The state railway's maintenance depots move spare parts between workshops by van and hand cart. We are tendering for a driverless carrier without a cab, to follow fixed routes inside the fence, at 200 vehicles a year.

1. Carry 300 kg in a locked, ventilated hold that opens on both sides. It must take one 600 x 400 x 220 mm stores box, with loose parts beside it.
2. Give a second compartment of 100 litres its own lock. Take 20 kg of long, light goods on the roof. All loads together stay within the 300 kg.
3. Stay within 2.4 m long, 1.1 m wide and 1.25 m high. Turn within an outside radius of 4 m.
4. Weigh no more than 320 kg empty.
5. Laden, reach 15 km/h, climb 5% continuously and 15% for a minute, and stay parked on 15%.
6. Clear 100 mm when standing laden, and cross raised rail joints of 25 mm at walking pace.
7. Run 3.5 hours at a mean draw of 900 W. Recharge overnight from our 51.2 V, 10 A chargers, and never drive off plugged in.
8. Use 110/65-11 tubeless tyres (420 mm across), which our garages stock.
9. Work outdoors in rain and spray, from -10 to 40 °C.
10. Stop at full speed for a person standing in its path, on touch at front or rear, and from a button on either side. The stop function must reach performance level d of ISO 13849-1. Brakes must hold without power.
11. Let a wheel be changed without opening drive or brakes, and let two people take the battery out without lifting gear.
12. Bids are ranked on price. Our aim is €19,000 a vehicle.

The maker builds small special vehicles. There is no money for press dies or injection moulds, and two fitters assemble each vehicle.

## Design

**Which wheels drive**

I size everything at the limits: 320 kg empty plus 300 kg of load, so 620 kg or 6.08 kN. With 1.5% rolling resistance, a 15% ramp needs 6.08 x (0.148 + 0.015) = 0.99 kN. On two driven wheels of 210 mm radius that is 104 N m each. A steady 5% needs 41.5 N m each.

Only one axle needs to drive. The second compartment goes at the tail, so the middle of the hold lies 175 mm ahead of mid-wheelbase. With a 1,300 mm wheelbase the front axle takes (650 + 175) / 1,300 = 63% of the payload. The battery lies 185 mm ahead of the middle for the same reason; under the tail box it would load the wrong axle. If half the empty weight is in front and the centre of gravity is 0.5 m up, the front axle keeps 3.1 kN on the ramp and needs a grip of 0.32. So the front wheels steer and drive.

A central motor with a differential and half-shafts would have to share the front bay with the steering gear and dampers. I put a motor in each front hub instead. A direct-drive hub loses: the 20 mm stator gives 9 N m, so 43 N m would take a stack of about 96 mm and nearly five times the iron and magnets, all unsprung. I gear it 5:1. A 24-tooth sun drives three 48-tooth planets on a fixed carrier, and they turn a 120-tooth ring in the wheel's shell. After losses that gives 43 N m rated and 150 N m peak, at 210 rpm or 16.6 km/h.

The hollow spindle is 42CrMo4. If a laden wheel of 1.72 kN skids sideways at 0.7, the outer bearing takes (1.2 x 210 + 1.72 x 13.5) / 104.5 = 2.6 kN. Where the spindle steps down to 20 mm, with its 12 mm cable bore, the moment is 148 N m on 684 mm³, or 216 MPa. That is well inside what this steel carries when quenched and tempered.

**Steering with 75 mm of scrub**

The motor fills the wheel, so the kingpin stands 75 mm inboard of the wheel's middle. Turning both laden wheels at a standstill takes about 102 N m each at a grip of 0.7. At full lock the steering arms' levers shrink to 74 and 102 mm, so the rack needs 2.4 kN. The worm-geared servo gives 42 N m at a 13.5 mm pinion radius, or 3.1 kN peak. Its rated force is 1.4 kN, so steering while standing is for short use. A spring-applied brake on the motor holds the rack without power.

Four wheels on a stiff frame would lift one off a 25 mm rail joint, so each corner has double wishbones with 30 mm of travel each way. All eight arms share one eye and one pivot tube, and one knuckle serves all four corners. That cuts part numbers and jigs, which the price needs.

**A frame without dies**

A pressed floor pan would be light but needs dies. I weld 2 mm steel tube, 40 mm square at the top and 40 x 30 below, to laser-cut 5 mm bulkheads. These carry the wishbone shafts, steering gear, brake cylinders and bumpers. If the payload lands only on its two nearest pairs of body mounts, each top rail sees 106 N m, which is 37 MPa at the nut hole. A threefold shock gives 110 MPa, against 235 for S235.

The middle bay holds the battery and the drives behind folded walls. Gutters, foam seals and slit grommets keep spray out, and two valves drain it. The electrical units sit on a 6 mm aluminium plate that spreads their heat into the floor.

The upper body is a frame of 25 mm tube with a folded steel roof and liner, on six M10 mounts and one plug. A kerb rail along each side keeps the load off the doors, and straps pass under it. Each side door has 72 holes to air the hold.

**Skins that grow, and a bumper that feels**

The shaped side panels are vacuum-formed ABS, trimmed on a router. Their tools are cheap at 400 panels a year, but the shape needs draft and rounded edges. ABS grows more than steel, about 2.3 mm at each end over 40 degrees. Rigid screws would buckle or crack it. Each panel hangs on eleven foam-tape pads, and its five screws pass through collars in slots that leave 3 mm each way.

The front bumper shell is also ABS, on four rubber buffers of 8 N/mm each. Behind it is a 1.5 mm gap, then a switch that trips at 2 mm and 40 N. A central push therefore needs 3.5 x 32 + 40 = 152 N. A steel beam behind takes the load to the frame. The rear bumper is a steel pan with a bought contact edge.

**Stopping and wiring**

Buttons, bumper switch, contact edge, scanner and charging plug each drop a two-channel safety relay. Each channel opens one of two contactors in series, and springs apply all four disc brakes. Service braking is hydraulic, with one circuit an axle, pushed by an electric cylinder.

Each hub motor's 11.5 mm cable runs through its spindle and hangs in a loop, with slack for lock and wheel travel. The brake hoses cross the bulkheads in slit grommets that go on after the hoses are laid.

**Two fitters, and later the garage**

The frame is welded and coated first. Hub motors, steering gear and equipment plate are built on the bench, then fitted. Battery, harness, bumpers and deck follow, then the coated body is lowered on and the tail box slides in behind it. Panels and wheels come last.

The front rim has ten M8 screws of its own, outside the closed motor; the rear has five M10. The battery has four screws and slides out to the left in guides once both pod covers are off. At 35 kg it has grips for two people.

**Against the tender**

- Hold: met for one box. The door opening is 255 mm high over the box's length, and the floor is 832 x 502 mm. A second layer of boxes won't pass the door.
- Payload of 300 kg: rails and spindles carry it by calculation; the body's tube frame is to be tested, and so is the saddle under each damper, which has little margin at full bump. Each saddle must be 6 mm thick instead of 4, for (4/6)² = 44% of the bending stress; the damper's foot then rises 2 mm.
- Second compartment: met, about 130 litres. Roof load: the rail tube sees 53 MPa with 200 N at mid-span; the roof sheet is to be tested.
- Size: met, 2,094 x 1,050 x 1,130 mm over contact edge, light bar, widened bumpers and rails. Turning: met, about 3.5 m at the widened bumper's corner.
- Empty mass: estimated at 250 kg, though a sum piece by piece comes nearer 286. To be weighed.
- Speed: met by calculation. 5% climb: to be tested in the smaller motor covers, with only 1.5 N m to spare at 620 kg. The 15% minute: torque is there, heat is to be tested; a thermistor cuts the motor back.
- Parking on 15%: each disc needs 47 N m from a 400 N cable. To be tested with the calipers.
- Clearance: 116 mm under the bulkheads, but missed just outside the front tyres, where the motors' ribs pass 89 mm above the ground. There the motor's cover must shrink, ribs and all, to a 95 mm radius, which still clears the rotor's 81. That leaves 210 - 95 = 115 mm and costs cooling. Tyre squash takes some 10 off this and off the bulkheads' 116, so both are to be measured laden. Rail joints: to be tested. The front has 30 mm of bump left, but wheels stopped against a 25 mm step would need 1.72 kN x 99 mm = 171 N m each, more than the motors' peak, so the carrier must roll over it.
- Running time: met on paper with a warm battery, 51.2 x 70 = 3,584 Wh against 3,150; to be tested at -10 °C. Charging takes about 7 hours: met above freezing. Below it the lithium iron phosphate cells mustn't be charged, and the bay has no heater, so the carrier must then charge indoors. To end that, the pack needs a heater that the charger feeds first; its power is to be worked out. The plug opens the stop circuit: met.
- Tyres: met. Rain, spray and temperature: to be tested; driving rain can enter the hold by its vent holes. Each door needs a baffle behind them that still lets air through.
- Stop for a person: the scanner guards 5 m. At 16.6 km/h, with 0.3 s of delay and the scanner 0.24 m behind the bumper's front, the brakes must give 3.2 m/s². To be tested, as is performance level d. Buttons: met. Touch: the force at the front bumper's corners is to be tested, and the rear misses the outer 70 mm on each side, which the 660 mm contact edge leaves bare. The wheels stand wider than both bumpers and don't sense touch. At 30 degrees of lock a front tyre's shoulder, 123 mm outside its kingpin and 199 ahead, swings out to 310 + 123 x 0.866 + 199 x 0.5 = 516 mm from the middle. Both bumpers and the contact edge must be 1,050 mm wide to cover that, which stays within 1.1 m.
- Wheel change and battery removal: met.
- Price: not costed. Folded sheet, formed ABS and shared suspension parts serve it.

The weak spots are my own trades. The large scrub loads the steering when one wheel brakes alone. Backwards, only a radar and the contact edge watch, so reversing must be slow. A second scanner must guard the rear; it adds to the price, and the relay needs a seventh input. The front rim is a special.

The model below doesn't show these changes yet. I won't release it until the saddles, motor covers, both bumpers, rear scanner, heater and baffles are in.

design.py (build123d, millimetres) builds the pieces and their assembly, and ends with product, the parts list, where each made piece names the folder of its shop programs. Its other words: bodies: what moves as one, the first standing still; joins: how the copies of a body hold; joints: a tree, each at 0 in the pose drawn; stops: copies that meet at the end of a range; loops: pins that close a linkage; couples: gears, screws, belts and cables; followers: pushed along until they touch; rolls: how it runs on the floor; springs: their two ends; cables: drawn only; order: each copy with the way it comes from, and how far; show: about six seconds of the product at work; along: threaded on before the wire is fixed; bends: pressed aside as the other moves; carries: the load of its use; yearly: how many are made in a year; spec: the ratings, loads, sizes and flows of such a product; drives: what moves each axis; tools: tool points with their payload. Part 1 of 5:

FILE: design.py
"""A driverless logistics carrier on a drive-by-wire chassis. +x is forward, +y left, z up."""

import math
from collections import defaultdict
from functools import cache

from build123d import *


PAYLOAD = 300  # kg

# ---- Running gear
AXLE_X = 650  # wheelbase 1300
WHEEL_Y = 385  # track 770
TYRE_R, TYRE_W = 210, 110
RIM_SEAT_R, RIM_HALF, RIM_LIP_R = 139.7, 44.5, 152  # standard rim 11 x 3.5 inch
KINGPIN_Y = 310
BALL_DZ = 76  # ball joints above and below the wheel's centre
LOWER_Z, UPPER_Z = TYRE_R - BALL_DZ, TYRE_R + BALL_DZ
LOWER_ARM, UPPER_ARM = 195, 170  # ball joint to pivot
LOWER_PIVOT_Y, UPPER_PIVOT_Y = KINGPIN_Y - LOWER_ARM, KINGPIN_Y - UPPER_ARM
LEG_D, LEG_WALL, LEG_ANGLE = 20, 2.5, 28
EYE_D, EYE_H, EYE_BORE = 48, 24, 32
PIVOT_TUBE_D, PIVOT_TUBE_WALL, PIVOT_TUBE_HALF = 25, 4, 133
PIVOT_SHAFT_HALF, SHIM_T = PIVOT_TUBE_HALF + 1.5, 1  # the shims at a shaft's ends are picked from 0.5 to 1.5: they fill what welding leaves, and set the kingpin upright
PIVOT_D, PIVOT_BUSH_D, PIVOT_BUSH_L = 16, 18, 17
PIVOT_TAP_DEPTH = 24
SADDLE_T, SADDLE_FROM, SADDLE_TO = 4, 44, 76  # inboard of the ball joint
CLEVIS_T, CLEVIS_GAP, CLEVIS_W, CLEVIS_EYE = 4, 32.4, 28, 24
DAMPER_FOOT = (250, LOWER_Z + LEG_D / 2 + SADDLE_T + CLEVIS_EYE)  # y, z
DAMPER_HEAD_Y = 162
DAMPER_STROKE, DAMPER_SEAT = 21.5, 34  # each way from the drawn length, 30 at the wheel; eye to spring seat
SPRING_OD, SPRING_WIRE, SPRING_COILS, SPRING_FREE = 53, 8.5, 7, 151  # drawn as the front stands when laden; the rear then stands 8 higher, and the empty body 21
BUMP_RUBBER, ROD_BOSS = (28, 23), 3  # diameter and height: it takes the last 8 of the stroke; the boss that it stands on

# ---- Knuckle and hubs: z runs outward from the wheel's middle plane, x toward the vehicle's middle
KINGPIN_S = KINGPIN_Y - WHEEL_Y
WEB_X, WEB_S = (-36, 66), (-56, -40)
LUG_X, LUG_Y, LUG_S = (-16, 46), (36, 51), -91
KNUCKLE_R, STUD_HOLE, STUD_LEAD_IN = 5, 12.1, 13  # a stud's plain shank centres it in its lug
STUD_COLLAR, STUD_WASHER = (19, 6), (13, 24, 2.5)  # the collar's flats and height: it seats flat on the lug, and an open spanner holds it while the nut is turned; standard washer M12
SPINDLE_PILOT = 26
SPINDLE_BOLTS = [(a * 24, b * 16) for a in (-1, 1) for b in (-1, 1)]
CALIPER_BOLTS = [(56, -40), (56, 40)]
ARM_BOLT_X, ARM_T = 34, 8
STEER_ARM, STEER_ARM_IN = 100, 26  # gives 30 degrees of inner and 24.6 of outer lock
DISC_D, DISC_T, DISC_BORE, DISC_S = 180, 4, 80, -26
HUB_PCD, HUB_BOLTS = 100, 5  # standard wheel and disc pattern 5 x 100
HUB_D, HUB_FACE, HUB_PILOT, WHEEL_BOLT_SEAT = 124, 14, 62, 24
SPOKE_ANGLE = 8
SPINDLE_FOOT = [(0, -50), (SPINDLE_PILOT / 2 - 0.82, -50), (SPINDLE_PILOT / 2 - 0.02, -49.2), (SPINDLE_PILOT / 2 - 0.02, WEB_S[1]), (38.5, WEB_S[1]), (39, -39.5), (39, -31.5), (38.5, -31)]
SPINDLE_BORE, SPINDLE_MOUTH = 12, (16, -25)  # cable way; its mouth's diameter and end
MOTOR_THREAD, REAR_THREAD = (17, 1, 97, 108), (20, 1, 18, 31)  # d, pitch, from, to
SPINDLE_NUTS = {17: (28, 8.7), 20: (32, 9.6)}  # standard self-locking bearing nuts GUK: diameter, height
VALVE_R = 130  # tyre valve, from the wheel's axis

# ---- Hub motor, geared 5:1 and greased for life
MODULE, BACKLASH = 1.5, 0.12
SUN_Z, PLANET_Z, RING_Z, PINION_Z = 24, 48, 120, 18
PLANETS, PLANET_R = 3, MODULE * (SUN_Z + PLANET_Z) / 2
GEAR_S, PLANET_S = (8, 24), (9, 23)
RING_D, RING_PRESS_S, RING_DOWEL_R, RING_DOWEL_HOLE = 203, 20, 97, 4.1  # the ring finds its dowels 4 before its press begins; press and dowels only locate it
RING_SCREWS = 8  # M5 at 6 kN each, set with sealant: they clamp the ring to the shell's floor, which holds 550 N m by friction, warm or cold
SPIGOT_SEAT_D, MOTOR_R, MOTOR_BOLT_R, MOTOR_BOLTS = 204, 123, 116, 10
RIM_BOLT_R, RIM_LUG_W, RIM_LUG_T, RIM_NOTCH_W = 115, 18, 10, 20  # the rim's lugs reach through notches in the cover onto the shell
SHELL_FLANGE_S, COVER_FLANGE_T = (16, 32), 8
COVER_TOP, COVER_RIBS, COVER_DRAFT = 100, 20, 2
CAP_D, CAP_TOP, CAP_BOSS, CAP_SCREW_R, CAP_SCREWS = 155, 111, 2, 32, 4
CARRIER_S, CARRIER_FLATS = (-2, 6), 25.4  # four flats take the gear's reaction of 180 N m
SPINDLE_FLATS = CARRIER_FLATS - 0.1  # the carrier slides on by hand
STATOR_KEY = (5, 5, 14, 57, 7.5)  # width, height, length, its middle, keyway's floor from the axis
SUN_SEAT_R, SUN_PILOT, SUN_PIN_S, SUN_PIN_R = 16.025, (15.85, 30), 28, 14  # its press fit; radius and start of the pilot ahead of it; two cross pins, and their inner ends
SUN_SLOT = (4.1, 0, 15, 33, 12)  # open at the pilot's end, so that the pins clock the sun before it is pressed
MOTOR_CABLE_D, PHASE_D = 11.5, 4.2  # three phases of 6 mm2, insulated for 180 degrees, and six thin cores
LEAD_SLOT = (10, 65, 83)  # width, from, to
STATOR_S, STATOR_D, STATOR_BORE, STATOR_SLOTS, POLES = (58, 78), 144, 90, 18, 20
BELL_BORE = 154
HALL_SENSOR, HALL_ANGLES = (1.5, 4, 3), [130 + k * 3 * 360 / STATOR_SLOTS for k in range(3)]  # every third slot: 120 electrical degrees apart
HALL_PLUG, HALL_SOCKETS = (44, 86), [(47, a - 10) for a in HALL_ANGLES]  # radius, angle
THERMISTOR_SOCKET, THERMISTOR_COIL = (47, 210), (60, 220)
HALL_BOARD_R, HALL_SCREW_R, HALL_SCREW_ANGLE, GUARD_SCREW_ANGLE = (33, 52), 38, 100, 50  # two screws at each angle, one each side of the leads
GUARD_T, GUARD_R, GUARD_GAP = 1, (14.5, 53), (31, 26)  # the gap where the leads come up: its start from the axis, and its width
HALL_BOARD_S, HALL_CABLE_D = STATOR_S[1] + GUARD_T, 2.4
HALL_CLIP = (HALL_CABLE_D, 6, 0.8, 3)  # cable, from the screw to the cable, band, screw

# ---- Steering gear
RACK_X, RACK_D, RACK_TRAVEL = AXLE_X - STEER_ARM, 25, 44
RACK_EYE_Y, RACK_HALF, RACK_FLAT, RACK_FLAT_FROM = 142, 155, 7, 126  # the tie rods lean 12.7 degrees at full droop, and are free to 19
RACK_PITCH_LINE, RACK_TEETH_HALF = 8, 56
ROD_END_BALL, ROD_END_NECK, ROD_END_B, ROD_END_H = 21, 13, 24, 43
TIE_Z = TYRE_R + LUG_Y[0] - ARM_T - ROD_END_B / 2
TIE_L = KINGPIN_Y - STEER_ARM_IN - RACK_EYE_Y
TIE_ROD_HALF, TIE_ROD_WAIST, TIE_ROD_FLATS = TIE_L / 2 - ROD_END_H + 16, 12, 13
RACK_Z = TIE_Z - ROD_END_B / 2 - RACK_FLAT
PINION_X = RACK_PITCH_LINE + MODULE * PINION_Z / 2  # ahead of the rack
PINION_KEY = (6, 6, 32, 62, 5.5)
END_CAP, END_CAP_GAP, END_CAP_LEAD_IN = (20, 4), 1, 0.5  # standard sealing cap, 1 clear of the pinion's end: it shuts the hole through which an anvil backs the lower bearing
HOUSING_FRONT, HOUSING_HALF, HOUSING_Z, SPIGOT_D, SPIGOT_END, RACK_BUSH_D = 46, 38, (-28, 30), 42, 48, 28
HOUSING_BOLTS = [(a * 14, b * 19) for a in (-1, 1) for b in (-1, 1)]  # y, z
GEARBOX_BOLTS = [(x, a * 29) for x in (-25, 36) for a in (-1, 1)]
RACK_STOP_Y = SPIGOT_END + 1.5 + RACK_TRAVEL

# ---- Chassis frame
RAIL, RAIL_WALL, SPINE_H = 40, 2, 30
RAIL_Y, RAIL_TOP, RAIL_X = 215, 410, (-800, 825)
SPINE_Y, SPINE_TOP, SPINE_HALF = 70, 160, 797
BULKHEAD_T, BULKHEAD_GAP = 5, PIVOT_SHAFT_HALF + SHIM_T  # axle to a bulkhead's inner face; the welding jig holds it with dummy shafts
FRAME_END = AXLE_X + BULKHEAD_GAP + BULKHEAD_T  # an outer bulkhead's outer face
DAMPER_HEAD = (DAMPER_HEAD_Y, RAIL_TOP - RAIL - CLEVIS_EYE)
DAMPER_L = math.dist(DAMPER_FOOT, DAMPER_HEAD)
FLOOR_T, FLOOR_HALF_W = 1.5, 400
FLOOR_TOP = SPINE_TOP + FLOOR_T
WALL_T, WALL_X = 2, 363
GUSSET_T, GUSSET_BUTT = 3, 25  # its depth where it meets the inner bulkhead
GROMMET_HOLE, GROMMET_Z, HOSE_Z = 25, 384, 354  # the brake hoses cross the bay just over the battery, and below the reservoir
SEALING_GROMMETS = {  # slit, so that they close round what is laid with its plugs on: bores (d, across, up), and places (end, y, z) in the bay's walls
    "Motor grommet": ([(MOTOR_CABLE_D, 0, 0)], [(1, -150, GROMMET_Z), (1, 150, GROMMET_Z)]),
    "Drive grommet": ([(7, 0, 5), (4, -6, -2), (4, 0, -7), (4, 6, -2)], [(1, 60, GROMMET_Z), (-1, 60, GROMMET_Z)]),
    "Lead grommet": ([(4, -5, -3), (4, 0, 5), (4, 5, -3)], [(1, -40, GROMMET_Z), (1, 10, GROMMET_Z)]),
    "Twin grommet": ([(5, -5, 0), (5, 5, 0)], [(1, -95, HOSE_Z), (-1, -95, HOSE_Z)]),
}
GUTTER_Y, GUTTER_Z, GUTTER_TOP, GUTTER_DRIP = 300, 348, 392, 5  # its outer edge, underside and top, and how far it runs on past the walls
DRAINS = [(1, a * 200) for a in (-1, 1)]
BUMPER_BOLTS = [(a * 70, z) for a in (-1, 1) for z in (205, 275)]
BRAKE_BOLTS = [(y, z) for y in (-16, 8) for z in (252, 280)]
BRAKE_X, BRAKE_Z, BRAKE_EAR, BRAKE_STROKE = 58, 266, 28, 25  # BRAKE_EAR: the middle to each unit's face
RESERVOIR, RESERVOIR_Z, RESERVOIR_OFF = (50, 60, 56), 364, 14  # on the rear bulkhead, behind the deck's end and open from above: size, its floor, and how far it stands off
RESERVOIR_BOLTS, RESERVOIR_OUTLETS = [(a * 42, 399) for a in (-1, 1)], (-10, 10)
SCANNER, SCANNER_Z, SCAN_Z = (80, 80, 95), 124, 138  # hangs head down on the front bulkhead and looks out under the bumper: size, its lowest point, its plane
SCANNER_BOLTS = [(a * 50, 172) for a in (-1, 1)]
HOSE_HOLE, HOSE_HOLE_D = (100, 292), 20  # y, z in the inner bulkheads; a hose's crimped end passes
CLIP_Y, CLIP_REACH, CLIP_T = 96, 14, 1.2  # a motor cable's clip under the front axle tube: its screw, and from there to the cable
PARK_BOLTS = [(-70, 205), (70, 205)]
TOE_BAR_T = 8

# ---- Deck, pods and bumpers
DECK_T, DECK_HALF_W, DECK_KNEE_X, DECK_NOSE = 2, 250, 832, (884, 390)
DECK_TOP = RAIL_TOP + DECK_T
DECK_SCREWS_X, PLINTH_SCREWS_X = (-770, -480, -100, 250), (600, 730)
BODY_BOLTS_X = (-660, -290, 450)  # six M10 body mounts
BODY_SOCKET = (-120, 0)
POD_T, POD_HALF_L, POD_Y, POD_TOP = 1.5, 365, 430, 361
POD_SEAL_W, END_SEAL_W, END_SEAL_T, FOOT_SEAL_W, FOOT_SEAL_T = 14, 10, 4, 30, 1  # foam, drawn as the cover presses it, by a third
POD_FOOT = SPINE_TOP - FOOT_SEAL_T - POD_T
POD = [(282, POD_TOP), (POD_Y, POD_TOP), (POD_Y, 267), (POD_Y + 8, 256), (POD_Y + 8, 178), (420, POD_FOOT), (368, POD_FOOT)]
POD_TOP_SCREWS, POD_FOOT_SCREWS = [(a * 346, 345) for a in (-1, 1)], [(x, 385) for x in (-352, 0, 352)]
CONTROLS = {  # x, z and panel hole, on a pod as seen from outside
    "right": {
        "Stop button": ([(2, 320)], 22.3),
        "Main switch": ([(38, 298)], 22.3),
        "Start button": ([(-112, 285)], 19.2),
        "Capped socket": ([(-94, 317), (-64, 322)], 16.2),
        "Charging socket": ([(194, 340)], 19.2),
        "Status lamp": ([(-70, 282), (-36, 282), (-6, 282), (-34, 316)], 10.2),
    },
    "left": {"Stop button": ([(290, 320)], 22.3)},
}
PANEL_SEALS, PANEL_SEAL_T = {10: 12, 16: 22, 19: 22, 22: 29}, 0.8  # under each control's head: bore and outside; flat rubber of 1, drawn as the nut squeezes it
BUMPER_HALF_W = 400
REAR_BUMPER_X, REAR_BUMPER_Z, REAR_BUMPER_DEPTH, BUMPER_T = -980, (160, 388), 48, 2
BRACKET_T, BRACKET_Y, BRACKET_Z, BRACKET_W = 3, 95, (185, 295), 42
NOSE_X, NOSE_WALL, NOSE_DRAFT, NOSE_EDGE_R = 1070, 3.5, 3, 8
NOSE_TOP, NOSE_BOTTOM = (1035, 394), (1047, 159)
NOSE_RIM = ((889, 393), (942, 165))
NOSE_CREASE = ((215, 340), (247, 190))  # y, z: where the front meets each corner facet
NOSE_SHOULDER = (946, BUMPER_HALF_W, 371)
NOSE_SCREWS_X, NOSE_SCREWS_Y, BEAM_HALF_W = 1002, 150, 215
BUFFER_D, BUFFER_H, BUFFER_PLATE, BUFFER_STUD, BUFFER_TAP = 20, 20, 2, 18, 6  # the shell floats on four standard rubber buffers, 8 N/mm each in shear: under 200 N anywhere on its front trips the switch
NOSE_WASHER = (6.4, 18, 1.6)  # standard large washer M6, so that the ABS doesn't creep under the screws
LIGHT_BAR_H, LIGHT_T = 18, 4
BUMPER_UNITS = {  # size, and places (end, y, z): behind the front bumper's plastic, and on the rear bumper's back
    "Radar": ((110, 70, 26), [(1, 0, 250), (-1, 0, 310)]),
    "Radio receiver": ((70, 56, 24), [(1, 155, 250)]),
    "Bumper switch": ((340, 22, 85), [(1, 0, 307)]),
    "Contact edge": ((660, 40, 40), [(-1, 0, 200)]),
}
BUMPER_LEAD_Z = {1: NOSE_CREASE[0][1] - 4, -1: 242}  # their grommets

# ---- Middle bay
BATTERY, BATTERY_X, BATTERY_TOE = (320, 600, 180), 185, 30  # BATTERY_TOE: its foot, past each end
RUNNER_W, RUNNER_Z, GUIDE_T = 10, (8, 21), 2  # a rib along each side of the pack, under its guide's lip
GUIDE_X = BATTERY[0] / 2 + RUNNER_W + 1 + GUIDE_T
BATTERY_KEY_X, BATTERY_STOP_T = 60, 8  # the key stands off centre, so that the pack seats one way round only
BATTERY_SCREWS = [(a * 140, b * 316) for a in (-1, 1) for b in (-1, 1)]
PLATE, PLATE_X, UNIT_FOOT = (330, 650, 6), -175, 3
PLATE_SCREWS = [(a * 148, b * 314) for a in (-1, 1) for b in (-1, 1)]  # outside the gutters, where a straight driver reaches
UNITS = {  # size, places on the equipment plate
    "Motor controller": ((110, 170, 55), [(100, -180), (100, 180)]),
    "Steering drive": ((90, 130, 42), [(100, 0)]),
    "Converter": ((100, 160, 45), [(-112, 185)]),
    "Contactor": ((56, 90, 72), [(12, 125), (12, 225)]),
    "Main fuse": ((36, 100, 40), [(-39, 215)]),
    "Branch fuse": ((26, 76, 28), [(-60, 50), (15, 0), (-25, 0)]),
    "Safety relay": ((46, 100, 60), [(-120, 25)]),
}
BOARD, BOARD_AT, BOARD_LIFT = (100, 130, 1.6), (-75, -160), 8
BOARD_HOLES = [(a * 45, b * 60) for a in (-1, 1) for b in (-1, 1)]
BOARD_PLUGS = {name: (x, y) for y, names in ((50, ("supply", "CAN", "radio", "contactor", "body")), (-50, ("brake", "parking", "light bar", "stop", "panel"))) for x, name in zip(range(-32, 33, 16), names)}
BOARD_COVER, BOARD_COVER_SCREW = (116, 150, 42), 70
POWER_LEAD_D = 7.5  # up to seven cores of 0.75 mm2, insulated for 90 degrees: from the board to the converter and to the safety relay

# ---- Upper body: outlines are (x, z)
BODY_Y, TUBE, TUBE_WALL, SKIN_T = 251, 25, 1.5, 1.2  # BODY_Y: the inner face of the side frames
SIDE_WALL, SIDE_EDGE_R, SIDE_FOOT = 3.7, 9, 388
TAPE = (100, 19, 3)  # the side panels hang on pads of foam tape, which shear as the ABS grows and shrinks, 2.3 each way over 40 degrees
SIDE_DEPTH, SIDE_BEVEL, BOSS_H, BOSS_BEVEL = TUBE + TAPE[2] + SIDE_WALL, 12, 32, 15
ROOF_Z, COWL_X = 1040, 890
SIDE = [(-700, 366), (550, 366), (COWL_X, 752), (COWL_X, 962), (832, ROOF_Z), (-222, ROOF_Z), (-760, 438)]
BOSS = [(-290, 547), (-260, 517), (590, 517), (640, 567), (640, 817), (572, 890), (187, 890), (93, 962), (-225, 962), (-290, 890)]
SCOOP, SCOOP_DEPTH = (272, 422), 34
DOOR = [(-227, 582), (572, 582), (572, 786), (524, 831), (159, 831), (53, 904), (-189, 904), (-227, 859)]
DOOR_T, DOOR_GAP, DOOR_R = 1.2, 3, 12
VENTS = [(17, (102, 671), 47.5, 24.3), (9, (-169, 886), 25.2, 13.5)]  # hole, first hole, pitch, row pitch
VENT_ROWS, VENT_HOLES = 4, 9
WHEEL_ARCH = [(465, 392), (465, 370), (640, 370), (640, 440), (535, 440)]  # clears the front tyre at full lock and bump, so its top stands above the tyre's crown
HATCH_X, HATCH_TOP, HATCH_T, HATCH_GAP = (-181, 472), 496, 3, 4
SILL_Z, WAIST_Z, WEDGE_Z, CANT_Z = DECK_TOP - TUBE / 2, 486.5, 583, 957.5  # middles of the frame's tubes
SILL_X, REAR_POST_X, FRONT_POST_X, STUB_X, WEDGE_X, WEDGE_POST_X = (-690, 470), -242.5, 592.5, 425, -590, -510
KERB_Z, NOSE_RAIL_Z, NOSE_RAIL_END = 555, 870, 860
FLOOR_TUBES_X = (-180, 0, 180, 360, 540)
CRUSH_SLEEVE = (11, 18, TUBE - TUBE_WALL)  # bore, outside, length
HATCH_SCREWS = [(x, z) for x in (-156, 456) for z in (SILL_Z, WAIST_Z)]
SIDE_SCREWS = [(-568, WEDGE_Z), (-444, WEDGE_Z), (-568, SILL_Z), (-444, SILL_Z), (-300, SILL_Z)]
SIDE_SLOT = (17, 12)  # along x, for each screw's collar
COLLAR_D, COLLAR_L, COLLAR_FLANGE = 11, TAPE[2] + SIDE_WALL + 0.2, (20, 1.5)  # the screw clamps the collar, and the panel slides under its flange
TAPE_PADS = {"Cant rail": (CANT_Z, (195, 305, 415, 525)), "Nose rail": (NOSE_RAIL_Z, (685, 795)), "Waist rail": (WAIST_Z, (540,)), "Wedge rail": (WEDGE_Z, (-506, -372)), "Sill": (SILL_Z, (-506, -372))}  # z, and each x
PULL_X, PULL_SCREW_DX, PULL_T, PULL_NUT_ROOM = 62, 33, 1.5, 13
PLUGS, PLUG_HOLE = [(-220, 475), (-220, 413)], 28
SENSORS, SENSOR_CUP_D, SENSOR_CUP_DEPTH, SENSOR_HOLE = [(790, 956), (790, 784)], 80, 13, 30.5
SKIRT_X, SKIRT_L, SKIRT_FOOT, SKIRT_SLOT_X = -110, 1100, 352, 349
SKIRT_PAD, SKIRT_PADS = (26, 22, 2), [(a * 345, 374) for a in (-1, 1)]
PLINTH_X, PLINTH_TOP = 768, 618
ROOF = [(-252, 1006), SIDE[5], SIDE[4], SIDE[3], SIDE[2], (773, PLINTH_TOP + 1), (700, PLINTH_TOP + 1)]
ROOF_FLANGE_X = (-205, 565)
LAMP_Y, LAMP_W, LAMP_PATH = 221, 22, [(852, 1013), SIDE[3], SIDE[2], (838, 693)]
CAMERA_Z, CAMERA_HOLE, CAMERA_PORT = 935, 12.2, 15.5  # a dark camera looks ahead out of each lamp, flush with its lens
ROOF_RAIL_Y, ROOF_RAIL_D, ROOF_RAIL_WALL, ROOF_RAIL_BEND = 228, 20, 2, 30
ROOF_RAIL = [(-156, 1034), (-133, 1074), (96, 1074), (158, 1120), (634, 1120), (673, 1081), (673, 1032)]
POST_D, POSTS = 16, {"Short rail post": (38, ROOF_RAIL[1][1]), "Tall rail post": (526, ROOF_RAIL[3][1])}
DOUBLER_X, DOUBLER_W, DOUBLER_T = (-110, 650), 30, 3  # under each rail
BOX_X, BOX_HALF_W, BOX_TOP = (-740, -257), 250, 1018
BOX_FOOT = DECK_TOP + TUBE
HINGE_OUT, HINGE_BACK, HINGE_LEAF = 11, 8, 17  # pin to the door's edge, to its back, and to the face that the fixed leaf is welded on
HINGE_REACH = 55  # pin to the end of the moving leaf, where the door's stile stands
DOOR_BACK = SIDE_DEPTH + BOSS_H - DOOR_T
SIDE_HINGES_Z, BOX_HINGES_Z, SIDE_LOCK_Z = (640, 810), (540, 920), 715
LOCK, LOCK_SCREW, LOCK_SCREW_BACK = (72, 62, 25), 20, DOOR_BACK - TUBE / 2
BOLT, BOLT_BACK, BOLT_STROKE = (16, 12), 40, 10  # its section, and its middle behind the door
EJECTOR_D, EJECTOR_AT, EJECTOR_STROKE = 8, (26, 17), 20
STRIKER, STRIKER_GAP = (30, 56, 3), 2
STRIKER_SEAT = LOCK[2] + STRIKER_GAP + STRIKER[2]  # from the lock's foot to the end of the tube that carries the striker
DOOR_RIM_T, DOOR_RIM_IN, DOOR_RIM_BEND = 2, 2, 4  # a flat bar on edge runs round a side door's back, that far inside its edge
DOOR_RIM_FRONT, DOOR_RIM_ENDS = FRONT_POST_X - TUBE / 2 - STRIKER_SEAT, (602, 846)  # it passes behind the striker, and leaves the hinges free
DOOR_STILE_Z = (DOOR[0][1] + DOOR_RIM_IN + DOOR_RIM_T, DOOR[5][1] - DOOR_RIM_IN - DOOR_RIM_T)  # from rim to rim
BOX_STILE_Z, BOX_STILES_APART = (BOX_FOOT + SKIN_T + STRIKER_SEAT, 980), 300
COMPUTER, COMPUTER_Z, COMPUTER_PLATE = (150, 230, 64), 800, (414, 280, 2)
COMPUTER_WAY, COMPUTER_SCREWS = (360, 250), [(a * 195, b * 110) for a in (-1, 1) for b in (-1, 1)]  # the opening lets a hand into the nose

CLEAR = {3: 3.4, 4: 4.5, 5: 5.5, 6: 6.6, 8: 9, 10: 11}  # clearance holes
FOOT_T = 4  # the feet of the heavier bought units
TIGHT = 0.005  # on the radius of a bearing's seat: k5 and K7
WHEEL_TIGHT = 0.015  # P7, where an outer ring turns with its wheel in light alloy: it still grips 45 degrees warmer
LEAD_HOLE = 10  # takes a small grommet
CLINCH_HOLE = 8.7  # for M6
RIVET_NUT = {6: (9, 14), 10: (13, 20)}  # hole, length
UP = (Align.CENTER, Align.CENTER, Align.MIN)
DOWN = (Align.CENTER, Align.CENTER, Align.MAX)


# ================================================================ Sketches that many pieces share
def polar(r, degrees):
    return (r * math.cos(math.radians(degrees)), r * math.sin(math.radians(degrees)))


def circle_of(r, count, start=0):
    return [polar(r, start + 360 * k / count) for k in range(count)]


def both_sides(half):
    """An outline that is symmetric about its upright axis, from its right half."""
    return half + [(-u, v) for u, v in reversed(half) if u]


def inset(points, by):
    """An anticlockwise outline with every side moved inward."""
    moved = []
    for a, b, c in zip(points[-1:] + points[:-1], points, points[1:] + points[:1]):
        u, v = (Vector(b) - Vector(a)).normalized(), (Vector(c) - Vector(b)).normalized()
        reach = by / (1 + u.dot(v))
        moved.append((b[0] - (u.Y + v.Y) * reach, b[1] + (u.X + v.X) * reach))
    return moved


def outline(points, radius=0, plane=Plane.XY):
    with BuildSketch(plane) as sketch:
        with BuildLine():
            Polyline(*points, close=True)
        make_face()
        if radius:
            fillet(sketch.vertices(), radius)
    return sketch.sketch


def half_section(points):
    """(radius, z) points of a round piece."""
    return outline(points, plane=Plane.XZ)


def folded(points, t, plane=Plane.XY, r=None):
    """Section of a folded sheet: one face follows the points, the metal lies to their left, bends have the inside radius r (t if left out)."""
    r, path = r or t, [Vector(p) for p in points]
    ways = [(b - a).normalized() for a, b in zip(path, path[1:])]
    left = [Vector(-w.Y, w.X) for w in ways]
    with BuildSketch(plane) as sketch:
        with BuildLine():
            for off in (0, t):
                here = path[0] + left[0] * off
                for k, corner in enumerate(path[1:-1]):
                    turn = math.atan2(ways[k].cross(ways[k + 1]).Z, ways[k].dot(ways[k + 1]))
                    back = (r + t * (turn > 0)) * math.tan(abs(turn) / 2)
                    start, end = corner - ways[k] * back + left[k] * off, corner + ways[k + 1] * back + left[k + 1] * off
                    Line(here, start)
                    TangentArc(start, end, tangent=ways[k])
                    here = end
                Line(here, path[-1] + left[-1] * off)
            Line(path[0], path[0] + left[0] * t)
            Line(path[-1], path[-1] + left[-1] * t)
        make_face()
    return sketch.sketch


def box_section(w, h, wall):
    """Rectangular tube along x."""
    with BuildSketch(Plane.YZ) as sketch:
        RectangleRounded(w, h, 2 * wall)
        RectangleRounded(w - 2 * wall, h - 2 * wall, wall, mode=Mode.SUBTRACT)
    return sketch.sketch


def gear_outline(teeth, z=0, internal=False):
    """Involute teeth of 20 degrees, the first on +x. For a ring it is the hole, whose teeth are the ring's gaps."""
    pitch = MODULE * teeth / 2
    base = pitch * math.cos(math.radians(20))
    root, tip = (pitch - MODULE, pitch + 1.25 * MODULE) if internal else (pitch - 1.25 * MODULE, pitch + MODULE)
    involute = lambda r: math.degrees(math.tan(a := math.acos(min(base / r, 1))) - a)
    half = lambda r: 90 / teeth + math.degrees(BACKLASH / pitch / 2) * (1 if internal else -1) + involute(pitch) - involute(r)
    flank = (max(root, base), pitch, tip)
    with BuildLine() as tooth:
        for side in (-1, 1):
            ThreePointArc(*[polar(r, side * half(r)) for r in flank])
            if root < base:
                Line(polar(root, side * half(base)), polar(base, side * half(base)))
        Line(polar(tip, -half(tip)), polar(tip, half(tip)))
        Line(polar(root, half(root)), polar(root, 360 / teeth - half(root)))
    return Pos(0, 0, z) * Face(Wire([Rot(0, 0, 360 * k / teeth) * edge for k in range(teeth) for edge in tooth.edges()]))


def keyway(key):
    """A key's seat in a shaft along z, open toward +x."""
    width, _, length, middle, floor = key
    with BuildSketch(Plane.YZ.offset(floor)) as sketch:
        with Locations((0, middle)):
            SlotOverall(length, width, rotation=90)
    return sketch.sketch


def discs(points, d, plane=Plane.XY):
    with BuildSketch(plane) as sketch:
        with Locations(*points):
            Circle(d / 2)
    return sketch.sketch


def at(origin, z=(0, 0, 1), x=None):
    """The place whose own z (and x) point that way."""
    return Plane(origin, x_dir=x or ((0, 1, 0) if abs(z[0]) > 0.9 else (1, 0, 0)), z_dir=z).location


def rivet_nut_seat(m):
    """Half section of the countersunk hole for a flush rivet nut, entered from z = 0."""
    r = RIVET_NUT[m][0] / 2
    return half_section([(0, 0), (r + 0.5, 0), (r, -0.5), (r, -4), (0, -4)])


@cache
def rivet_nut_drill(m):
    with BuildPart() as drill:
        revolve(rivet_nut_seat(m), axis=Axis.Z)
    return drill.part


# ================================================================ Standard parts
SCREW_HEADS = {  # diameter (across flats on a hexagon), height, key
    "ISO4762": {6: (10, 6, 5), 8: (13, 8, 6), 10: (16, 10, 8)},
    "ISO7380": {3: (5.7, 1.65, 2), 5: (9.5, 2.75, 3), 6: (10.5, 3.3, 4), 8: (14, 4.4, 5)},
    "ISO4017": {6: (10, 4, 0), 8: (13, 5.3, 0), 10: (16, 6.4, 0)},
    "ISO10642": {4: (8.96, 2.48, 2.5), 5: (11.2, 3.1, 3)},
}
NUTS = {"ISO7040 M6": (6, 10, 5.2, 7), "ISO7040 M8": (8, 13, 6.8, 9.2), "ISO7040 M10": (10, 16, 8.4, 11.4), "ISO7040 M12": (12, 18, 10.8, 14.4), "ISO4035 M10": (10, 16, 5, 5)}  # thread, across flats, hexagon's height, whole height
BEARINGS = {6001: (12, 28, 8), 6006: (30, 55, 13), 6204: (20, 47, 14), 6804: (20, 32, 7), "25x52x42": (25, 52, 42)}


@cache
def make_screw(standard, m, length):
    d, h, key = SCREW_HEADS[standard][m]
    head = {"ISO4762": [(d / 2, 0), (d / 2, 0.9 * h), (0.45 * d, h), (0, h)], "ISO7380": [(d / 2, 0), (d / 2, 0.15 * h), (0.42 * d, 0.5 * h), (0.22 * d, h), (0, h)],
            "ISO4017": [(0, 0)], "ISO10642": [(d / 2, 0), (0, 0)]}[standard]
    with BuildPart() as screw:
        revolve(half_section([(0, -length), (0.4 * m, -length), (m / 2, 0.1 * m - length), (m / 2, -h * (standard == "ISO10642")), *head]), axis=Axis.Z)
        with BuildSketch(Plane.XY.offset(head[-1][1])):
            RegularPolygon((key or d) / 2, 6, major_radius=False)
        if key:
            extrude(amount=-0.55 * h, mode=Mode.SUBTRACT)
        else:
            extrude(amount=h)
    return screw.part


@cache
def make_nut(name):
    m, flats, hexagon, height = NUTS[name]
    with BuildPart() as nut:
        with BuildSketch():
            RegularPolygon(flats / 2, 6, major_radius=False)
        extrude(amount=hexagon)
        Cylinder(0.45 * flats, height, align=UP)
        revolve(half_section([(0, 0), (flats / 2, 0), (0.6 * flats, 0.06 * flats), (0.6 * flats, height), (0, height)]), axis=Axis.Z, mode=Mode.INTERSECT)
        Hole(m / 2)
    return nut.part


@cache
def make_spindle_nut(m):
    d, height = SPINDLE_NUTS[m]
    with BuildPart() as nut:
        revolve(half_section([(m / 2, 0), (d / 2 - 0.8, 0), (d / 2, 0.8), (d / 2, 0.6 * height), (d / 2 - 2, 0.6 * height), (d / 2 - 2, height), (m / 2, height)]), axis=Axis.Z)
        with PolarLocations(d / 2, 4):
            Box(3.6, 4, height, align=UP, mode=Mode.SUBTRACT)
    return nut.part


@cache
def make_cable_clip(d, reach, t, m):
    """Screwed down at the origin; the cable runs along y."""
    r, half = d / 2 + t, 1.25 * m
    with BuildPart() as clip:
        with BuildSketch(Plane.XZ):
            add(outline([(-half, 0), (reach, 0), (reach, 2 * t), (-half, 2 * t)]))
            with Locations((reach, r)):
                Circle(r)
                Circle(d / 2, mode=Mode.SUBTRACT)
        extrude(amount=half, both=True)
        Hole(CLEAR[m] / 2)
    return clip.part


@cache
def make_clinch_nut():
    with BuildPart() as nut:
        revolve(half_section([(3, -0.9), (CLINCH_HOLE / 2, -0.9), (CLINCH_HOLE / 2, 0), (5.5, 0), (5.5, 4), (3, 4)]), axis=Axis.Z)
    return nut.part


@cache
def make_rivet_nut(m):
    r, length = RIVET_NUT[m][0] / 2, RIVET_NUT[m][1]
    with BuildPart() as nut:
        revolve(half_section([(0.53 * m, 0), (r + 0.5, 0), (r, -0.5), (r, -length), (m / 2, -length), (m / 2, -0.4 * length), (0.53 * m, -0.4 * length)]), axis=Axis.Z)
    return nut.part


@cache
def make_bearing_ring(size, outer):
    d, outside, width = BEARINGS[size]
    land, seat = (d + 0.32 * (outside - d)) / 2 + 0.2 * outer, (outside if outer else d) / 2
    row, half = (d + 0.23 * (outside - d)) / 2 + 0.02 * outer, 0.12 * width - 0.02 * outer
    with BuildPart() as ring:
        revolve(half_section([(seat, 0), (land, 0), (land, width / 2 - half), (row, width / 2 - half), (row, width / 2 + half), (land, width / 2 + half), (land, width), (seat, width)]), axis=Axis.Z)
        chamfer(ring.edges().filter_by(GeomType.CIRCLE).group_by(SortBy.RADIUS)[-outer], 0.3)
    return ring.part


@cache
def make_flanged_bush(d, outside, length, flange, t):
    with BuildPart() as bush:
        revolve(half_section([(d / 2, t), (d / 2, t - length), (outside / 2 - 0.4, t - length), (outside / 2, t - length + 0.8), (outside / 2, 0), (flange / 2, 0), (flange / 2, t)]), axis=Axis.Z)
    return bush.part


@cache
def make_circlip(groove, width, t):
    with BuildPart() as clip:
        with BuildSketch():
            with Locations((0, 0.2 * width)):
                Circle(groove / 2 + 0.8 * width)
            Circle(groove / 2, mode=Mode.SUBTRACT)
            Rectangle(3.5, groove, align=(Align.CENTER, Align.MAX), mode=Mode.SUBTRACT)
        extrude(amount=t)
    return clip.part


@cache
def make_bore_circlip(groove, width, t):
    with BuildPart() as clip:
        with BuildSketch():
            Circle(groove / 2)
            with Locations((0, -0.2 * width)):
                Circle(groove / 2 - 0.8 * width, mode=Mode.SUBTRACT)
            Rectangle(7.6, groove, align=(Align.CENTER, Align.MAX), mode=Mode.SUBTRACT)
        extrude(amount=t)
    return clip.part


@cache
def make_key(key):
    with BuildPart() as bar:
        extrude(keyway(key), amount=key[1])
    return bar.part


@cache
def make_dowel(d, length):
    with BuildPart() as pin:
        Cylinder(d / 2, length, align=UP)
        chamfer(pin.edges().filter_by(GeomType.CIRCLE), d / 10)
    return pin.part


@cache
def make_grommet(hole, bore, t, outside, lip):
    with BuildPart() as grommet:
        with Locations((0, 0, lip / 2), (0, 0, -t - lip / 2)):
            Cylinder(outside / 2, lip)
        fillet(grommet.edges(), 0.4 * lip)
        Cylinder(hole / 2, t, align=DOWN)
        Hole(bore / 2)
        fillet(grommet.edges().filter_by(GeomType.CIRCLE).filter_by(lambda e: abs(e.radius - bore / 2) < 0.01), 0.2 * lip)
    return grommet.part


@cache
def make_sealing_grommet(name):
    with BuildPart() as grommet:
        with Locations((0, 0, 2), (0, 0, -WALL_T - 2)):
            Cylinder(GROMMET_HOLE / 2 + 3, 4)
        fillet(grommet.edges(), 1)
        Cylinder(GROMMET_HOLE / 2, WALL_T, align=DOWN)
        for d, x, y in SEALING_GROMMETS[name][0]:
            with Locations((x, y)):
                Hole(d / 2)
    return grommet.part


@cache
def make_hose_grommet():
    """For thick plate: it is opened at its slit, laid round the hose and pushed in by its conical side."""
    r, t = HOSE_HOLE_D / 2, BULKHEAD_T
    with BuildPart() as grommet:
        revolve(half_section([(2.5, 2), (r + 2, 2), (r + 2, 0), (r, 0), (r, -t), (r + 0.7, -t), (r - 0.5, -t - 3), (2.5, -t - 3)]), axis=Axis.Z)
    return grommet.part


@cache
def make_drain_valve():
    """Hangs in the floor; its lips open downward only."""
    r, t = LEAD_HOLE / 2, FLOOR_T
    with BuildPart() as valve:
        revolve(half_section([(3.5, 1), (r + 2, 1), (r + 2, 0), (r, 0), (r, -t), (r + 0.7, -t), (r - 0.5, -5), (1, -16), (0, -16), (0, -15), (3.5, -4)]), axis=Axis.Z)
    return valve.part


@cache
def make_standoff():
    with BuildPart() as post:
        with BuildSketch():
            RegularPolygon(2.75, 6, major_radius=False)
        extrude(amount=BOARD_LIFT)
        Cylinder(1.5, 6, align=DOWN)
        with Locations((0, 0, BOARD_LIFT)):
            Hole(1.5, 6)
    return post.part


@cache
def make_panel_nut(m):
    with BuildPart() as nut:
        with BuildSketch():
            RegularPolygon(m / 2 + 2, 6, major_radius=False)
            Circle(m / 2, mode=Mode.SUBTRACT)
        extrude(amount=3)
    return nut.part


# ================================================================ Chassis frame: MIG-welded tube and laser-cut plate
@cache
def make_top_rail():
    with BuildPart() as rail:
        extrude(box_section(RAIL, RAIL, RAIL_WALL), amount=RAIL_X[1] - RAIL_X[0])
        for m, spots in ((6, DECK_SCREWS_X + PLINTH_SCREWS_X), (10, BODY_BOLTS_X)):
            with Locations(*[(x - RAIL_X[0], 0, RAIL / 2) for x in spots]):
                add(rivet_nut_drill(m), mode=Mode.SUBTRACT)
    return rail.part


@cache
def make_spine_rail():
    with BuildPart() as rail:
        extrude(box_section(RAIL, SPINE_H, RAIL_WALL), amount=2 * SPINE_HALF)
    return rail.part


AXLE_TUBE_NUTS = [RAIL_Y - RAIL / 2 + a * CLIP_Y for a in (-1, 1)]


@cache
def make_axle_tube():
    """Its holes face down: for the cable clips in front, as drains behind."""
    with BuildPart() as tube:
        extrude(box_section(RAIL, RAIL, RAIL_WALL), amount=2 * RAIL_Y - RAIL)
        with Locations(*[(x, 0, RAIL / 2) for x in AXLE_TUBE_NUTS]):
            add(rivet_nut_drill(6), mode=Mode.SUBTRACT)
    return tube.part


RAIL_NOTCH = [(RAIL_Y + RAIL / 2, RAIL_TOP - RAIL), (RAIL_Y - RAIL / 2, RAIL_TOP - RAIL), (RAIL_Y - RAIL / 2, RAIL_TOP)]
PIVOTS = [(a * y, z) for a in (-1, 1) for y, z in ((LOWER_PIVOT_Y, LOWER_Z), (UPPER_PIVOT_Y, UPPER_Z))]


@cache
def make_bulkhead(inner):
    """Carries the wishbone shafts. The inner ones take the steering gear and the brake unit, the outer ones the bumpers, the scanner and the reservoir."""
    spine_in, spine_out = SPINE_Y - RAIL / 2 - 0.2, SPINE_Y + RAIL / 2 + 0.2
    edge = [(spine_in, SPINE_TOP - SPINE_H), (spine_in, SPINE_TOP), (spine_out, SPINE_TOP), (spine_out, LOWER_Z - 18), (130, LOWER_Z - 18), (138, LOWER_Z), (164, UPPER_Z), (228, 344)]
    with BuildPart() as plate:
        extrude(outline(both_sides(edge + RAIL_NOTCH)), amount=BULKHEAD_T)
        with BuildSketch():
            with Locations((0, 350)):
                RectangleRounded(2 * DAMPER_HEAD_Y + 24, 76, 20)  # cables, and the spanner's way to the dampers
            with Locations(*PIVOTS):
                Circle(5.25)
            if inner:
                with Locations((-80, 225), (80, 225)):
                    RectangleRounded(64, 84, 16)
                with Locations(*[(y, RACK_Z + z) for y, z in HOUSING_BOLTS]):
                    Circle(CLEAR[8] / 2)
                with Locations(*BRAKE_BOLTS):
                    Circle(CLEAR[6] / 2)
                with Locations(*[(a * HOSE_HOLE[0], HOSE_HOLE[1]) for a in (-1, 1)]):
                    Circle(HOSE_HOLE_D / 2)
            else:
                with Locations((0, 240)):
                    RectangleRounded(84, 116, 16)
                with Locations(*BUMPER_BOLTS):
                    Circle(CLEAR[8] / 2)
                with Locations(*SCANNER_BOLTS, *RESERVOIR_BOLTS):
                    Circle(CLEAR[6] / 2)
        extrude(amount=BULKHEAD_T, mode=Mode.SUBTRACT)
    return plate.part


def pod_inside(gap):
    """The (y, z) line that runs that far inside a pod's cover, from the floor's edge round to the top."""
    corners = inset(POD[::-1], POD_T + gap)[1:-1]
    return [(FLOOR_HALF_W, corners[0][1]), *corners, (FLOOR_HALF_W, corners[-1][1])]


@cache
def make_bay_wall(e):
    """Closes one end of the middle bay and of both pods; z = 0 is its outer face."""
    top, lip = POD_TOP - POD_T, (GUTTER_Y, FLOOR_HALF_W)
    knee = top - 2 * WALL_T
    edge = [(FLOOR_HALF_W, FLOOR_TOP), *pod_inside(END_SEAL_T), (GUTTER_Y, knee), (GUTTER_Y, GUTTER_Z), (RAIL_NOTCH[0][0], GUTTER_Z)]
    with BuildPart() as wall:
        extrude(outline(both_sides(edge + RAIL_NOTCH)), amount=WALL_T, dir=(0, 0, 1))
        for y in (lip[0], -lip[1]):
            extrude(folded([(knee - 5, 0), (top, 0), (top, 32)], WALL_T, Plane.YZ.offset(y)), amount=lip[1] - lip[0], dir=(1, 0, 0))
        extrude(discs([(-e * y, z) for _, spots in SEALING_GROMMETS.values() for end, y, z in spots if end == e], GROMMET_HOLE), amount=WALL_T, mode=Mode.SUBTRACT)
        extrude(discs(PARK_BOLTS, CLINCH_HOLE), amount=WALL_T, mode=Mode.SUBTRACT)
        x, y = POD_TOP_SCREWS[1]
        extrude(discs([(a * y, WALL_X - x) for a in (-1, 1)], CLINCH_HOLE, Plane.XZ.offset(-top)), amount=WALL_T, mode=Mode.SUBTRACT)
    return wall.part


@cache
def make_bay_gusset():
    """Ties a wall to a top rail and an inner bulkhead, so that braking can't rack the frame, nor the gusset's end flex the rail's thin wall."""
    tip, reach, top = WALL_X + 12, AXLE_X - BULKHEAD_GAP - BULKHEAD_T, RAIL_TOP - RAIL
    with BuildPart() as gusset:
        extrude(outline([(WALL_X, FLOOR_TOP), (tip, FLOOR_TOP), (reach, top - GUSSET_BUTT), (reach, top), (WALL_X, top)], 2), amount=GUSSET_T / 2, both=True)
    return gusset.part


@cache
def make_bay_gutter():
    """Roofs the bay between a top rail and the pod's cover; what runs in under the skirt runs out at its ends. Its seams are sealed."""
    y = RAIL_NOTCH[0][0]
    with BuildPart() as gutter:
        extrude(folded([(y, GUTTER_TOP), (y, GUTTER_Z), (GUTTER_Y, GUTTER_Z)], SKIN_T, Plane.YZ), amount=WALL_X + GUTTER_DRIP, both=True)
    return gutter.part


FLOOR_NUTS_BELOW = [(BATTERY_X + x, y) for x, y in BATTERY_SCREWS] + [(PLATE_X + x, y) for x, y in PLATE_SCREWS]
FLOOR_NUTS_ABOVE = [(x, a * y) for a in (-1, 1) for x, y in POD_FOOT_SCREWS]

@cache
def make_bay_floor():
    with BuildPart() as floor:
        with BuildSketch():
            RectangleRounded(2 * WALL_X, 2 * FLOOR_HALF_W, 2)
            with Locations(*FLOOR_NUTS_BELOW, *FLOOR_NUTS_ABOVE):
                Circle(CLINCH_HOLE / 2, mode=Mode.SUBTRACT)
            with Locations(*DRAINS):
                Circle(LEAD_HOLE / 2, mode=Mode.SUBTRACT)
        extrude(amount=FLOOR_T)
    return floor.part


@cache
def make_battery_guide():
    """A channel that the battery slides out in; its web stands at x = 0, and its lip holds the pack down."""
    top = RUNNER_Z[1] + 1 + 2 * GUIDE_T
    with BuildPart() as guide:
        extrude(folded([(RUNNER_W + GUIDE_T, top), (0, top), (0, 0), (48, 0)], GUIDE_T, Plane.XZ), amount=BATTERY[1] / 2 + BATTERY_TOE + 5, both=True)
        extrude(discs([(GUIDE_X - x, y) for x, y in BATTERY_SCREWS[2:]], CLEAR[6]), amount=GUIDE_T, mode=Mode.SUBTRACT)
    return guide.part


def battery_key(play):
    """The tapered tongue that enters the far end of the pack's foot."""
    end = -BATTERY[1] / 2 - BATTERY_TOE
    return [(BATTERY_KEY_X + x, end + y) for x, y in both_sides([(17 + play, 0), (12 + play, 22 + play)])]


@cache
def make_battery_stop():
    """The pack's foot meets it where the screw holes line up."""
    key = battery_key(0)
    end = key[0][1]
    with BuildPart() as stop:
        extrude(outline([(-100, end - 25), (100, end - 25), (100, end), *key, (-100, end)], 2), amount=BATTERY_STOP_T)
    return stop.part


@cache
def make_clevis():
    half = CLEVIS_GAP / 2 + CLEVIS_T
    top = CLEVIS_EYE + 13
    with BuildPart() as clevis:
        extrude(folded([(-half, top), (-half, 0), (half, 0), (half, top)], CLEVIS_T, Plane.XZ), amount=CLEVIS_W / 2, both=True)
        fillet(clevis.edges().filter_by(Axis.X).group_by(Axis.Z)[-1], 9)
        extrude(discs([(0, CLEVIS_EYE)], 10.3, Plane.YZ), amount=half, both=True, mode=Mode.SUBTRACT)
    return clevis.part


@cache
def make_toe_bar():
    """Holds the rear tie rods where the rack holds the front ones; x = 0 is welded to the bulkhead."""
    reach = BULKHEAD_GAP - STEER_ARM
    with BuildPart() as bar:
        extrude(outline([(y, x) for x, y in both_sides([(146, 0), (RACK_HALF + 2, reach - 8), (RACK_HALF + 2, reach + 15), (122, reach + 15), (95, 30)])], 3), amount=TOE_BAR_T, dir=(0, 0, 1))
        extrude(discs([(reach, -RACK_EYE_Y), (reach, RACK_EYE_Y)], 10.3), amount=TOE_BAR_T, mode=Mode.SUBTRACT)
    return bar.part


# ================================================================ Deck, pods and bumpers
@cache
def make_deck():
    with BuildPart() as deck:
        extrude(folded([DECK_NOSE, (DECK_KNEE_X, DECK_TOP), (RAIL_X[0], DECK_TOP)], DECK_T, Plane.XZ), amount=DECK_HALF_W, both=True)
        for d, spots in ((CLEAR[6], DECK_SCREWS_X + PLINTH_SCREWS_X), (CLEAR[10], BODY_BOLTS_X)):
            extrude(discs([(x, a * RAIL_Y) for x in spots for a in (-1, 1)], d, Plane.XY.offset(RAIL_TOP)), amount=DECK_T, mode=Mode.SUBTRACT)
        extrude(discs([BODY_SOCKET], 30.5, Plane.XY.offset(RAIL_TOP)), amount=DECK_T, mode=Mode.SUBTRACT)
    return deck.part


@cache
def make_pod_cover(side):
    """Drawn on the right-hand side."""
    with BuildPart() as cover:
        extrude(folded([(-y, z) for y, z in POD], POD_T, Plane.YZ), amount=POD_HALF_L, both=True)
        extrude(discs([(x, -y) for x, y in POD_TOP_SCREWS], CLEAR[6], Plane.XY.offset(POD_TOP)), amount=-POD_T, mode=Mode.SUBTRACT)
        extrude(discs([(x, -y) for x, y in POD_FOOT_SCREWS], CLEAR[6], Plane.XY.offset(POD_FOOT)), amount=POD_T, mode=Mode.SUBTRACT)
        for spots, d in CONTROLS[side].values():
            extrude(discs(spots, d, Plane.XZ.offset(POD_Y)), amount=-POD_T, mode=Mode.SUBTRACT)
    return cover.part


BRACKET_L = -REAR_BUMPER_X - BUMPER_T - FRAME_END


@cache
def make_bumper_bracket():
    """A channel. Its foot is welded to its flanges and bolted on a bulkhead at x = 0."""
    middle, half, relief = sum(BRACKET_Z) / 2, (BRACKET_Z[1] - BRACKET_Z[0]) / 2, 2 * BRACKET_T + 2
    with BuildPart() as bracket:
        extrude(folded([(-BRACKET_W, -half), (0, -half), (0, half), (-BRACKET_W, half)], BRACKET_T, Plane.YZ), amount=BRACKET_L, dir=(1, 0, 0))
        Box(2 * relief, 2 * relief, 2 * half, mode=Mode.SUBTRACT)
        extrude(folded([(relief, 0), (0, 0), (0, -BRACKET_W)], BRACKET_T), amount=half - BRACKET_T - 0.5, both=True)
        with Locations((0, 0, -half), (0, 0, half)):
            Box(2 * relief, 2 * relief, 2 * relief, mode=Mode.SUBTRACT)
        extrude(discs([(y - BRACKET_Y, z - middle) for y, z in BUMPER_BOLTS[2:]], CLEAR[8], Plane.YZ), amount=BRACKET_T, mode=Mode.SUBTRACT)
        extrude(discs([(70, 0), (140, 0)], 50, Plane.XZ), amount=BRACKET_T, mode=Mode.SUBTRACT)
    return bracket.part


def bumper_unit_feet(name):
    return [(a * (BUMPER_UNITS[name][0][0] / 2 + 9), 0) for a in (-1, 1)]


def bumper_nuts(e):
    """(y, z) of the screws of all units at one end."""
    return [(y + dy, z) for name, (_, spots) in BUMPER_UNITS.items() for end, y, z in spots if end == e for dy, _ in bumper_unit_feet(name)]


@cache
def make_rear_bumper():
    """A shallow pan, open toward the vehicle; its back lies at z = 0."""
    half_h, depth, gap = (REAR_BUMPER_Z[1] - REAR_BUMPER_Z[0]) / 2, REAR_BUMPER_DEPTH, 2 * BUMPER_T + 2
    with BuildPart() as pan:
        extrude(folded([(-half_h, depth), (-half_h, 0), (half_h, 0), (half_h, depth)], BUMPER_T, Plane.YZ), amount=BUMPER_HALF_W - gap, both=True)
        extrude(folded([(-BUMPER_HALF_W, depth), (-BUMPER_HALF_W, 0), (BUMPER_HALF_W, 0), (BUMPER_HALF_W, depth)], BUMPER_T, Plane.XZ), amount=half_h - gap, both=True)
        fillet(pan.edges().filter_by(Axis.X).group_by(Axis.Z)[-1].filter_by(lambda e: e.length < 2 * BUMPER_T), 12)
        for spots, d in ((bumper_nuts(-1), CLINCH_HOLE), ([(0, BUMPER_LEAD_Z[-1])], GROMMET_HOLE)):
            extrude(discs([(y, z - sum(REAR_BUMPER_Z) / 2) for y, z in spots], d), amount=BUMPER_T, mode=Mode.SUBTRACT)
    return pan.part


def facet(*points):
    """The plane through three points of the front bumper, facing out."""
    a, b, c = map(Vector, points)
    normal = (b - a).cross(c - a)
    return Plane(a, z_dir=normal if normal.dot(a - Vector(960, 0, 280)) > 0 else -normal)


def across(a, b):
    return facet((a[0], 0, a[1]), (b[0], 0, b[1]), (a[0], 100, a[1]))


NOSE_RISE = 100 * math.tan(math.radians(NOSE_DRAFT))
NOSE_LID, NOSE_SOLE = across(NOSE_TOP, (NOSE_TOP[0] - 100, NOSE_TOP[1] + NOSE_RISE)), across(NOSE_BOTTOM, (NOSE_BOTTOM[0] - 100, NOSE_BOTTOM[1] - NOSE_RISE))
NOSE_SCREWS = [at(face.origin + face.z_dir.cross(Vector(0, way, 0)) * (face.origin.X - NOSE_SCREWS_X) + Vector(0, a * NOSE_SCREWS_Y, 0), tuple(face.z_dir), (0, 1, 0))
               for face, way in ((NOSE_LID, 1), (NOSE_SOLE, -1)) for a in (-1, 1)]
BUFFER_SEATS = [spot * Pos(0, 0, -NOSE_WALL - BUFFER_H) for spot in NOSE_SCREWS]


@cache
def nose_block(wall):
    """The faceted front bumper as a solid, smaller all round by wall."""
    (y0, z0), (y1, z1) = NOSE_CREASE
    x, y, z = NOSE_SHOULDER
    faces = [NOSE_LID, NOSE_SOLE, across((NOSE_X, z0), (NOSE_X, z1)), across((NOSE_X, z0 + 6), NOSE_TOP), across((NOSE_X, z1), NOSE_BOTTOM)]
    for a in (-1, 1):
        faces += [facet((NOSE_X, a * y0, z0), (NOSE_X, a * y1, z1), (x, a * y, z)), facet((x, a * y, z), (x, a * y, z1), (x - 100, a * (y + NOSE_RISE), z)),
                  facet((NOSE_X, a * y1, z1), (NOSE_BOTTOM[0], a * y1, NOSE_BOTTOM[1]), (983, a * y, 180))]
    with BuildPart() as block:
        with Locations((850, 0, 280)):
            Box(300, 900, 300, align=(Align.MIN, Align.CENTER, Align.CENTER))
        for face in faces:
            split(bisect_by=face.offset(-wall), keep=Keep.BOTTOM)
        if wall >= 0:
            fillet(block.edges() - block.faces().sort_by(Axis.X)[0].edges(), NOSE_EDGE_R - wall)
    return block.part


@cache
def make_front_bumper():
    with BuildPart() as shell:
        add(nose_block(0))
        add(nose_block(NOSE_WALL), mode=Mode.SUBTRACT)
        split(bisect_by=across(*NOSE_RIM), keep=Keep.BOTTOM)
        with Locations(*NOSE_SCREWS):
            Cylinder(CLEAR[6] / 2, 4 * NOSE_WALL, mode=Mode.SUBTRACT)
        with Locations(at((NOSE_X, 0, BUMPER_LEAD_Z[1]), (1, 0, 0))):
            Cylinder(3, 4 * NOSE_WALL, mode=Mode.SUBTRACT)  # the light bar's lead
    return shell.part


@cache
def make_buffer_stud():
    with BuildPart() as plate:
        Cylinder(BUFFER_D / 2, BUFFER_PLATE, align=UP)
        Cylinder(3, BUFFER_STUD, align=DOWN)
    return plate.part


@cache
def make_buffer_nut():
    with BuildPart() as plate:
        with Locations((0, 0, BUFFER_H)):
            Cylinder(BUFFER_D / 2, BUFFER_PLATE, align=DOWN)
            Cylinder(4.5, BUFFER_TAP + 1, align=DOWN)
            Hole(3, BUFFER_TAP)
    return plate.part


@cache
def make_buffer_rubber():
    with BuildPart() as rubber:
        with Locations((0, 0, BUFFER_H - BUFFER_PLATE)):
            Cylinder(BUFFER_D / 2, BUFFER_H - 2 * BUFFER_PLATE, align=DOWN)
            Hole(4.5, BUFFER_TAP + 1 - BUFFER_PLATE)
    return rubber.part


@cache
def make_light_bar():
    y, z = NOSE_CREASE[0][0], BUMPER_LEAD_Z[1]
    end = (NOSE_SHOULDER[1] - 8, NOSE_SHOULDER[2])
    with BuildPart() as bar:
        add(nose_block(-LIGHT_T))
        add(nose_block(0), mode=Mode.SUBTRACT)
        band = both_sides([(y, z - LIGHT_BAR_H / 2), (end[0], end[1] - LIGHT_BAR_H / 2), (end[0], end[1] + LIGHT_BAR_H / 2), (y, z + LIGHT_BAR_H / 2)])
        extrude(outline(band, plane=Plane.YZ.offset(900)), amount=200, dir=(1, 0, 0), mode=Mode.INTERSECT)
    return bar.part


@cache
def make_bumper_unit(name):
    w, h, depth = BUMPER_UNITS[name][0]
    with BuildPart() as unit:
        with BuildSketch():
            RectangleRounded(w + 32, 24, 6)
            with Locations(*bumper_unit_feet(name)):
                Circle(CLEAR[6] / 2, mode=Mode.SUBTRACT)
        extrude(amount=FOOT_T)
        with BuildSketch():
            RectangleRounded(w, h, 6)
        extrude(amount=depth)
    return unit.part


@cache
def make_pod_seal():
    """Stands on the gutter's outer edge, under the cover."""
    with BuildPart() as strip:
        Box(2 * WALL_X, POD_SEAL_W, POD_TOP - POD_T - GUTTER_Z - SKIN_T, align=UP)
        fillet(strip.edges().filter_by(Axis.X).group_by(Axis.Z)[-1], 3)
    return strip.part


@cache
def make_end_seal():
    """Stuck inside a cover's end, where it meets the wall's edge; drawn on the right-hand side."""
    with BuildPart() as strip:
        extrude(outline([(-y, z) for y, z in pod_inside(0) + pod_inside(END_SEAL_T)[::-1]], plane=Plane.YZ), amount=END_SEAL_W / 2, both=True)
    return strip.part


@cache
def make_foot_seal():
    """Stuck on a cover's foot, under the floor's edge; drawn on the right-hand side."""
    with BuildPart() as tape:
        with BuildSketch(Plane.XY.offset(POD_FOOT + POD_T)):
            with Locations((0, FOOT_SEAL_W / 2 - FLOOR_HALF_W)):
                Rectangle(2 * POD_HALF_L, FOOT_SEAL_W)
            with Locations(*[(x, -y) for x, y in POD_FOOT_SCREWS]):
                Circle(CLEAR[6] / 2, mode=Mode.SUBTRACT)
        extrude(amount=FOOT_SEAL_T)
    return tape.part


@cache
def make_bumper_beam():
    """The steel channel inside the front bumper."""
    back, front = -REAR_BUMPER_X - BUMPER_T, NOSE_SCREWS_X + 18
    under = lambda face, x: (x, face.origin.Z - (NOSE_WALL + BUFFER_H + face.z_dir.X * (x - face.origin.X)) / face.z_dir.Z)
    with BuildPart() as beam:
        extrude(folded([under(NOSE_LID, front), under(NOSE_LID, back), under(NOSE_SOLE, back), under(NOSE_SOLE, front)], BUMPER_T, Plane.XZ), amount=BEAM_HALF_W, both=True)
        with Locations(*BUFFER_SEATS):
            Cylinder(CLINCH_HOLE / 2, 4 * BUMPER_T, mode=Mode.SUBTRACT)
        extrude(discs([(0, BUMPER_LEAD_Z[1])], GROMMET_HOLE, Plane.YZ.offset(back)), amount=BUMPER_T, mode=Mode.SUBTRACT)
        extrude(discs(bumper_nuts(1), CLINCH_HOLE, Plane.YZ.offset(back)), amount=BUMPER_T, mode=Mode.SUBTRACT)
    return beam.part
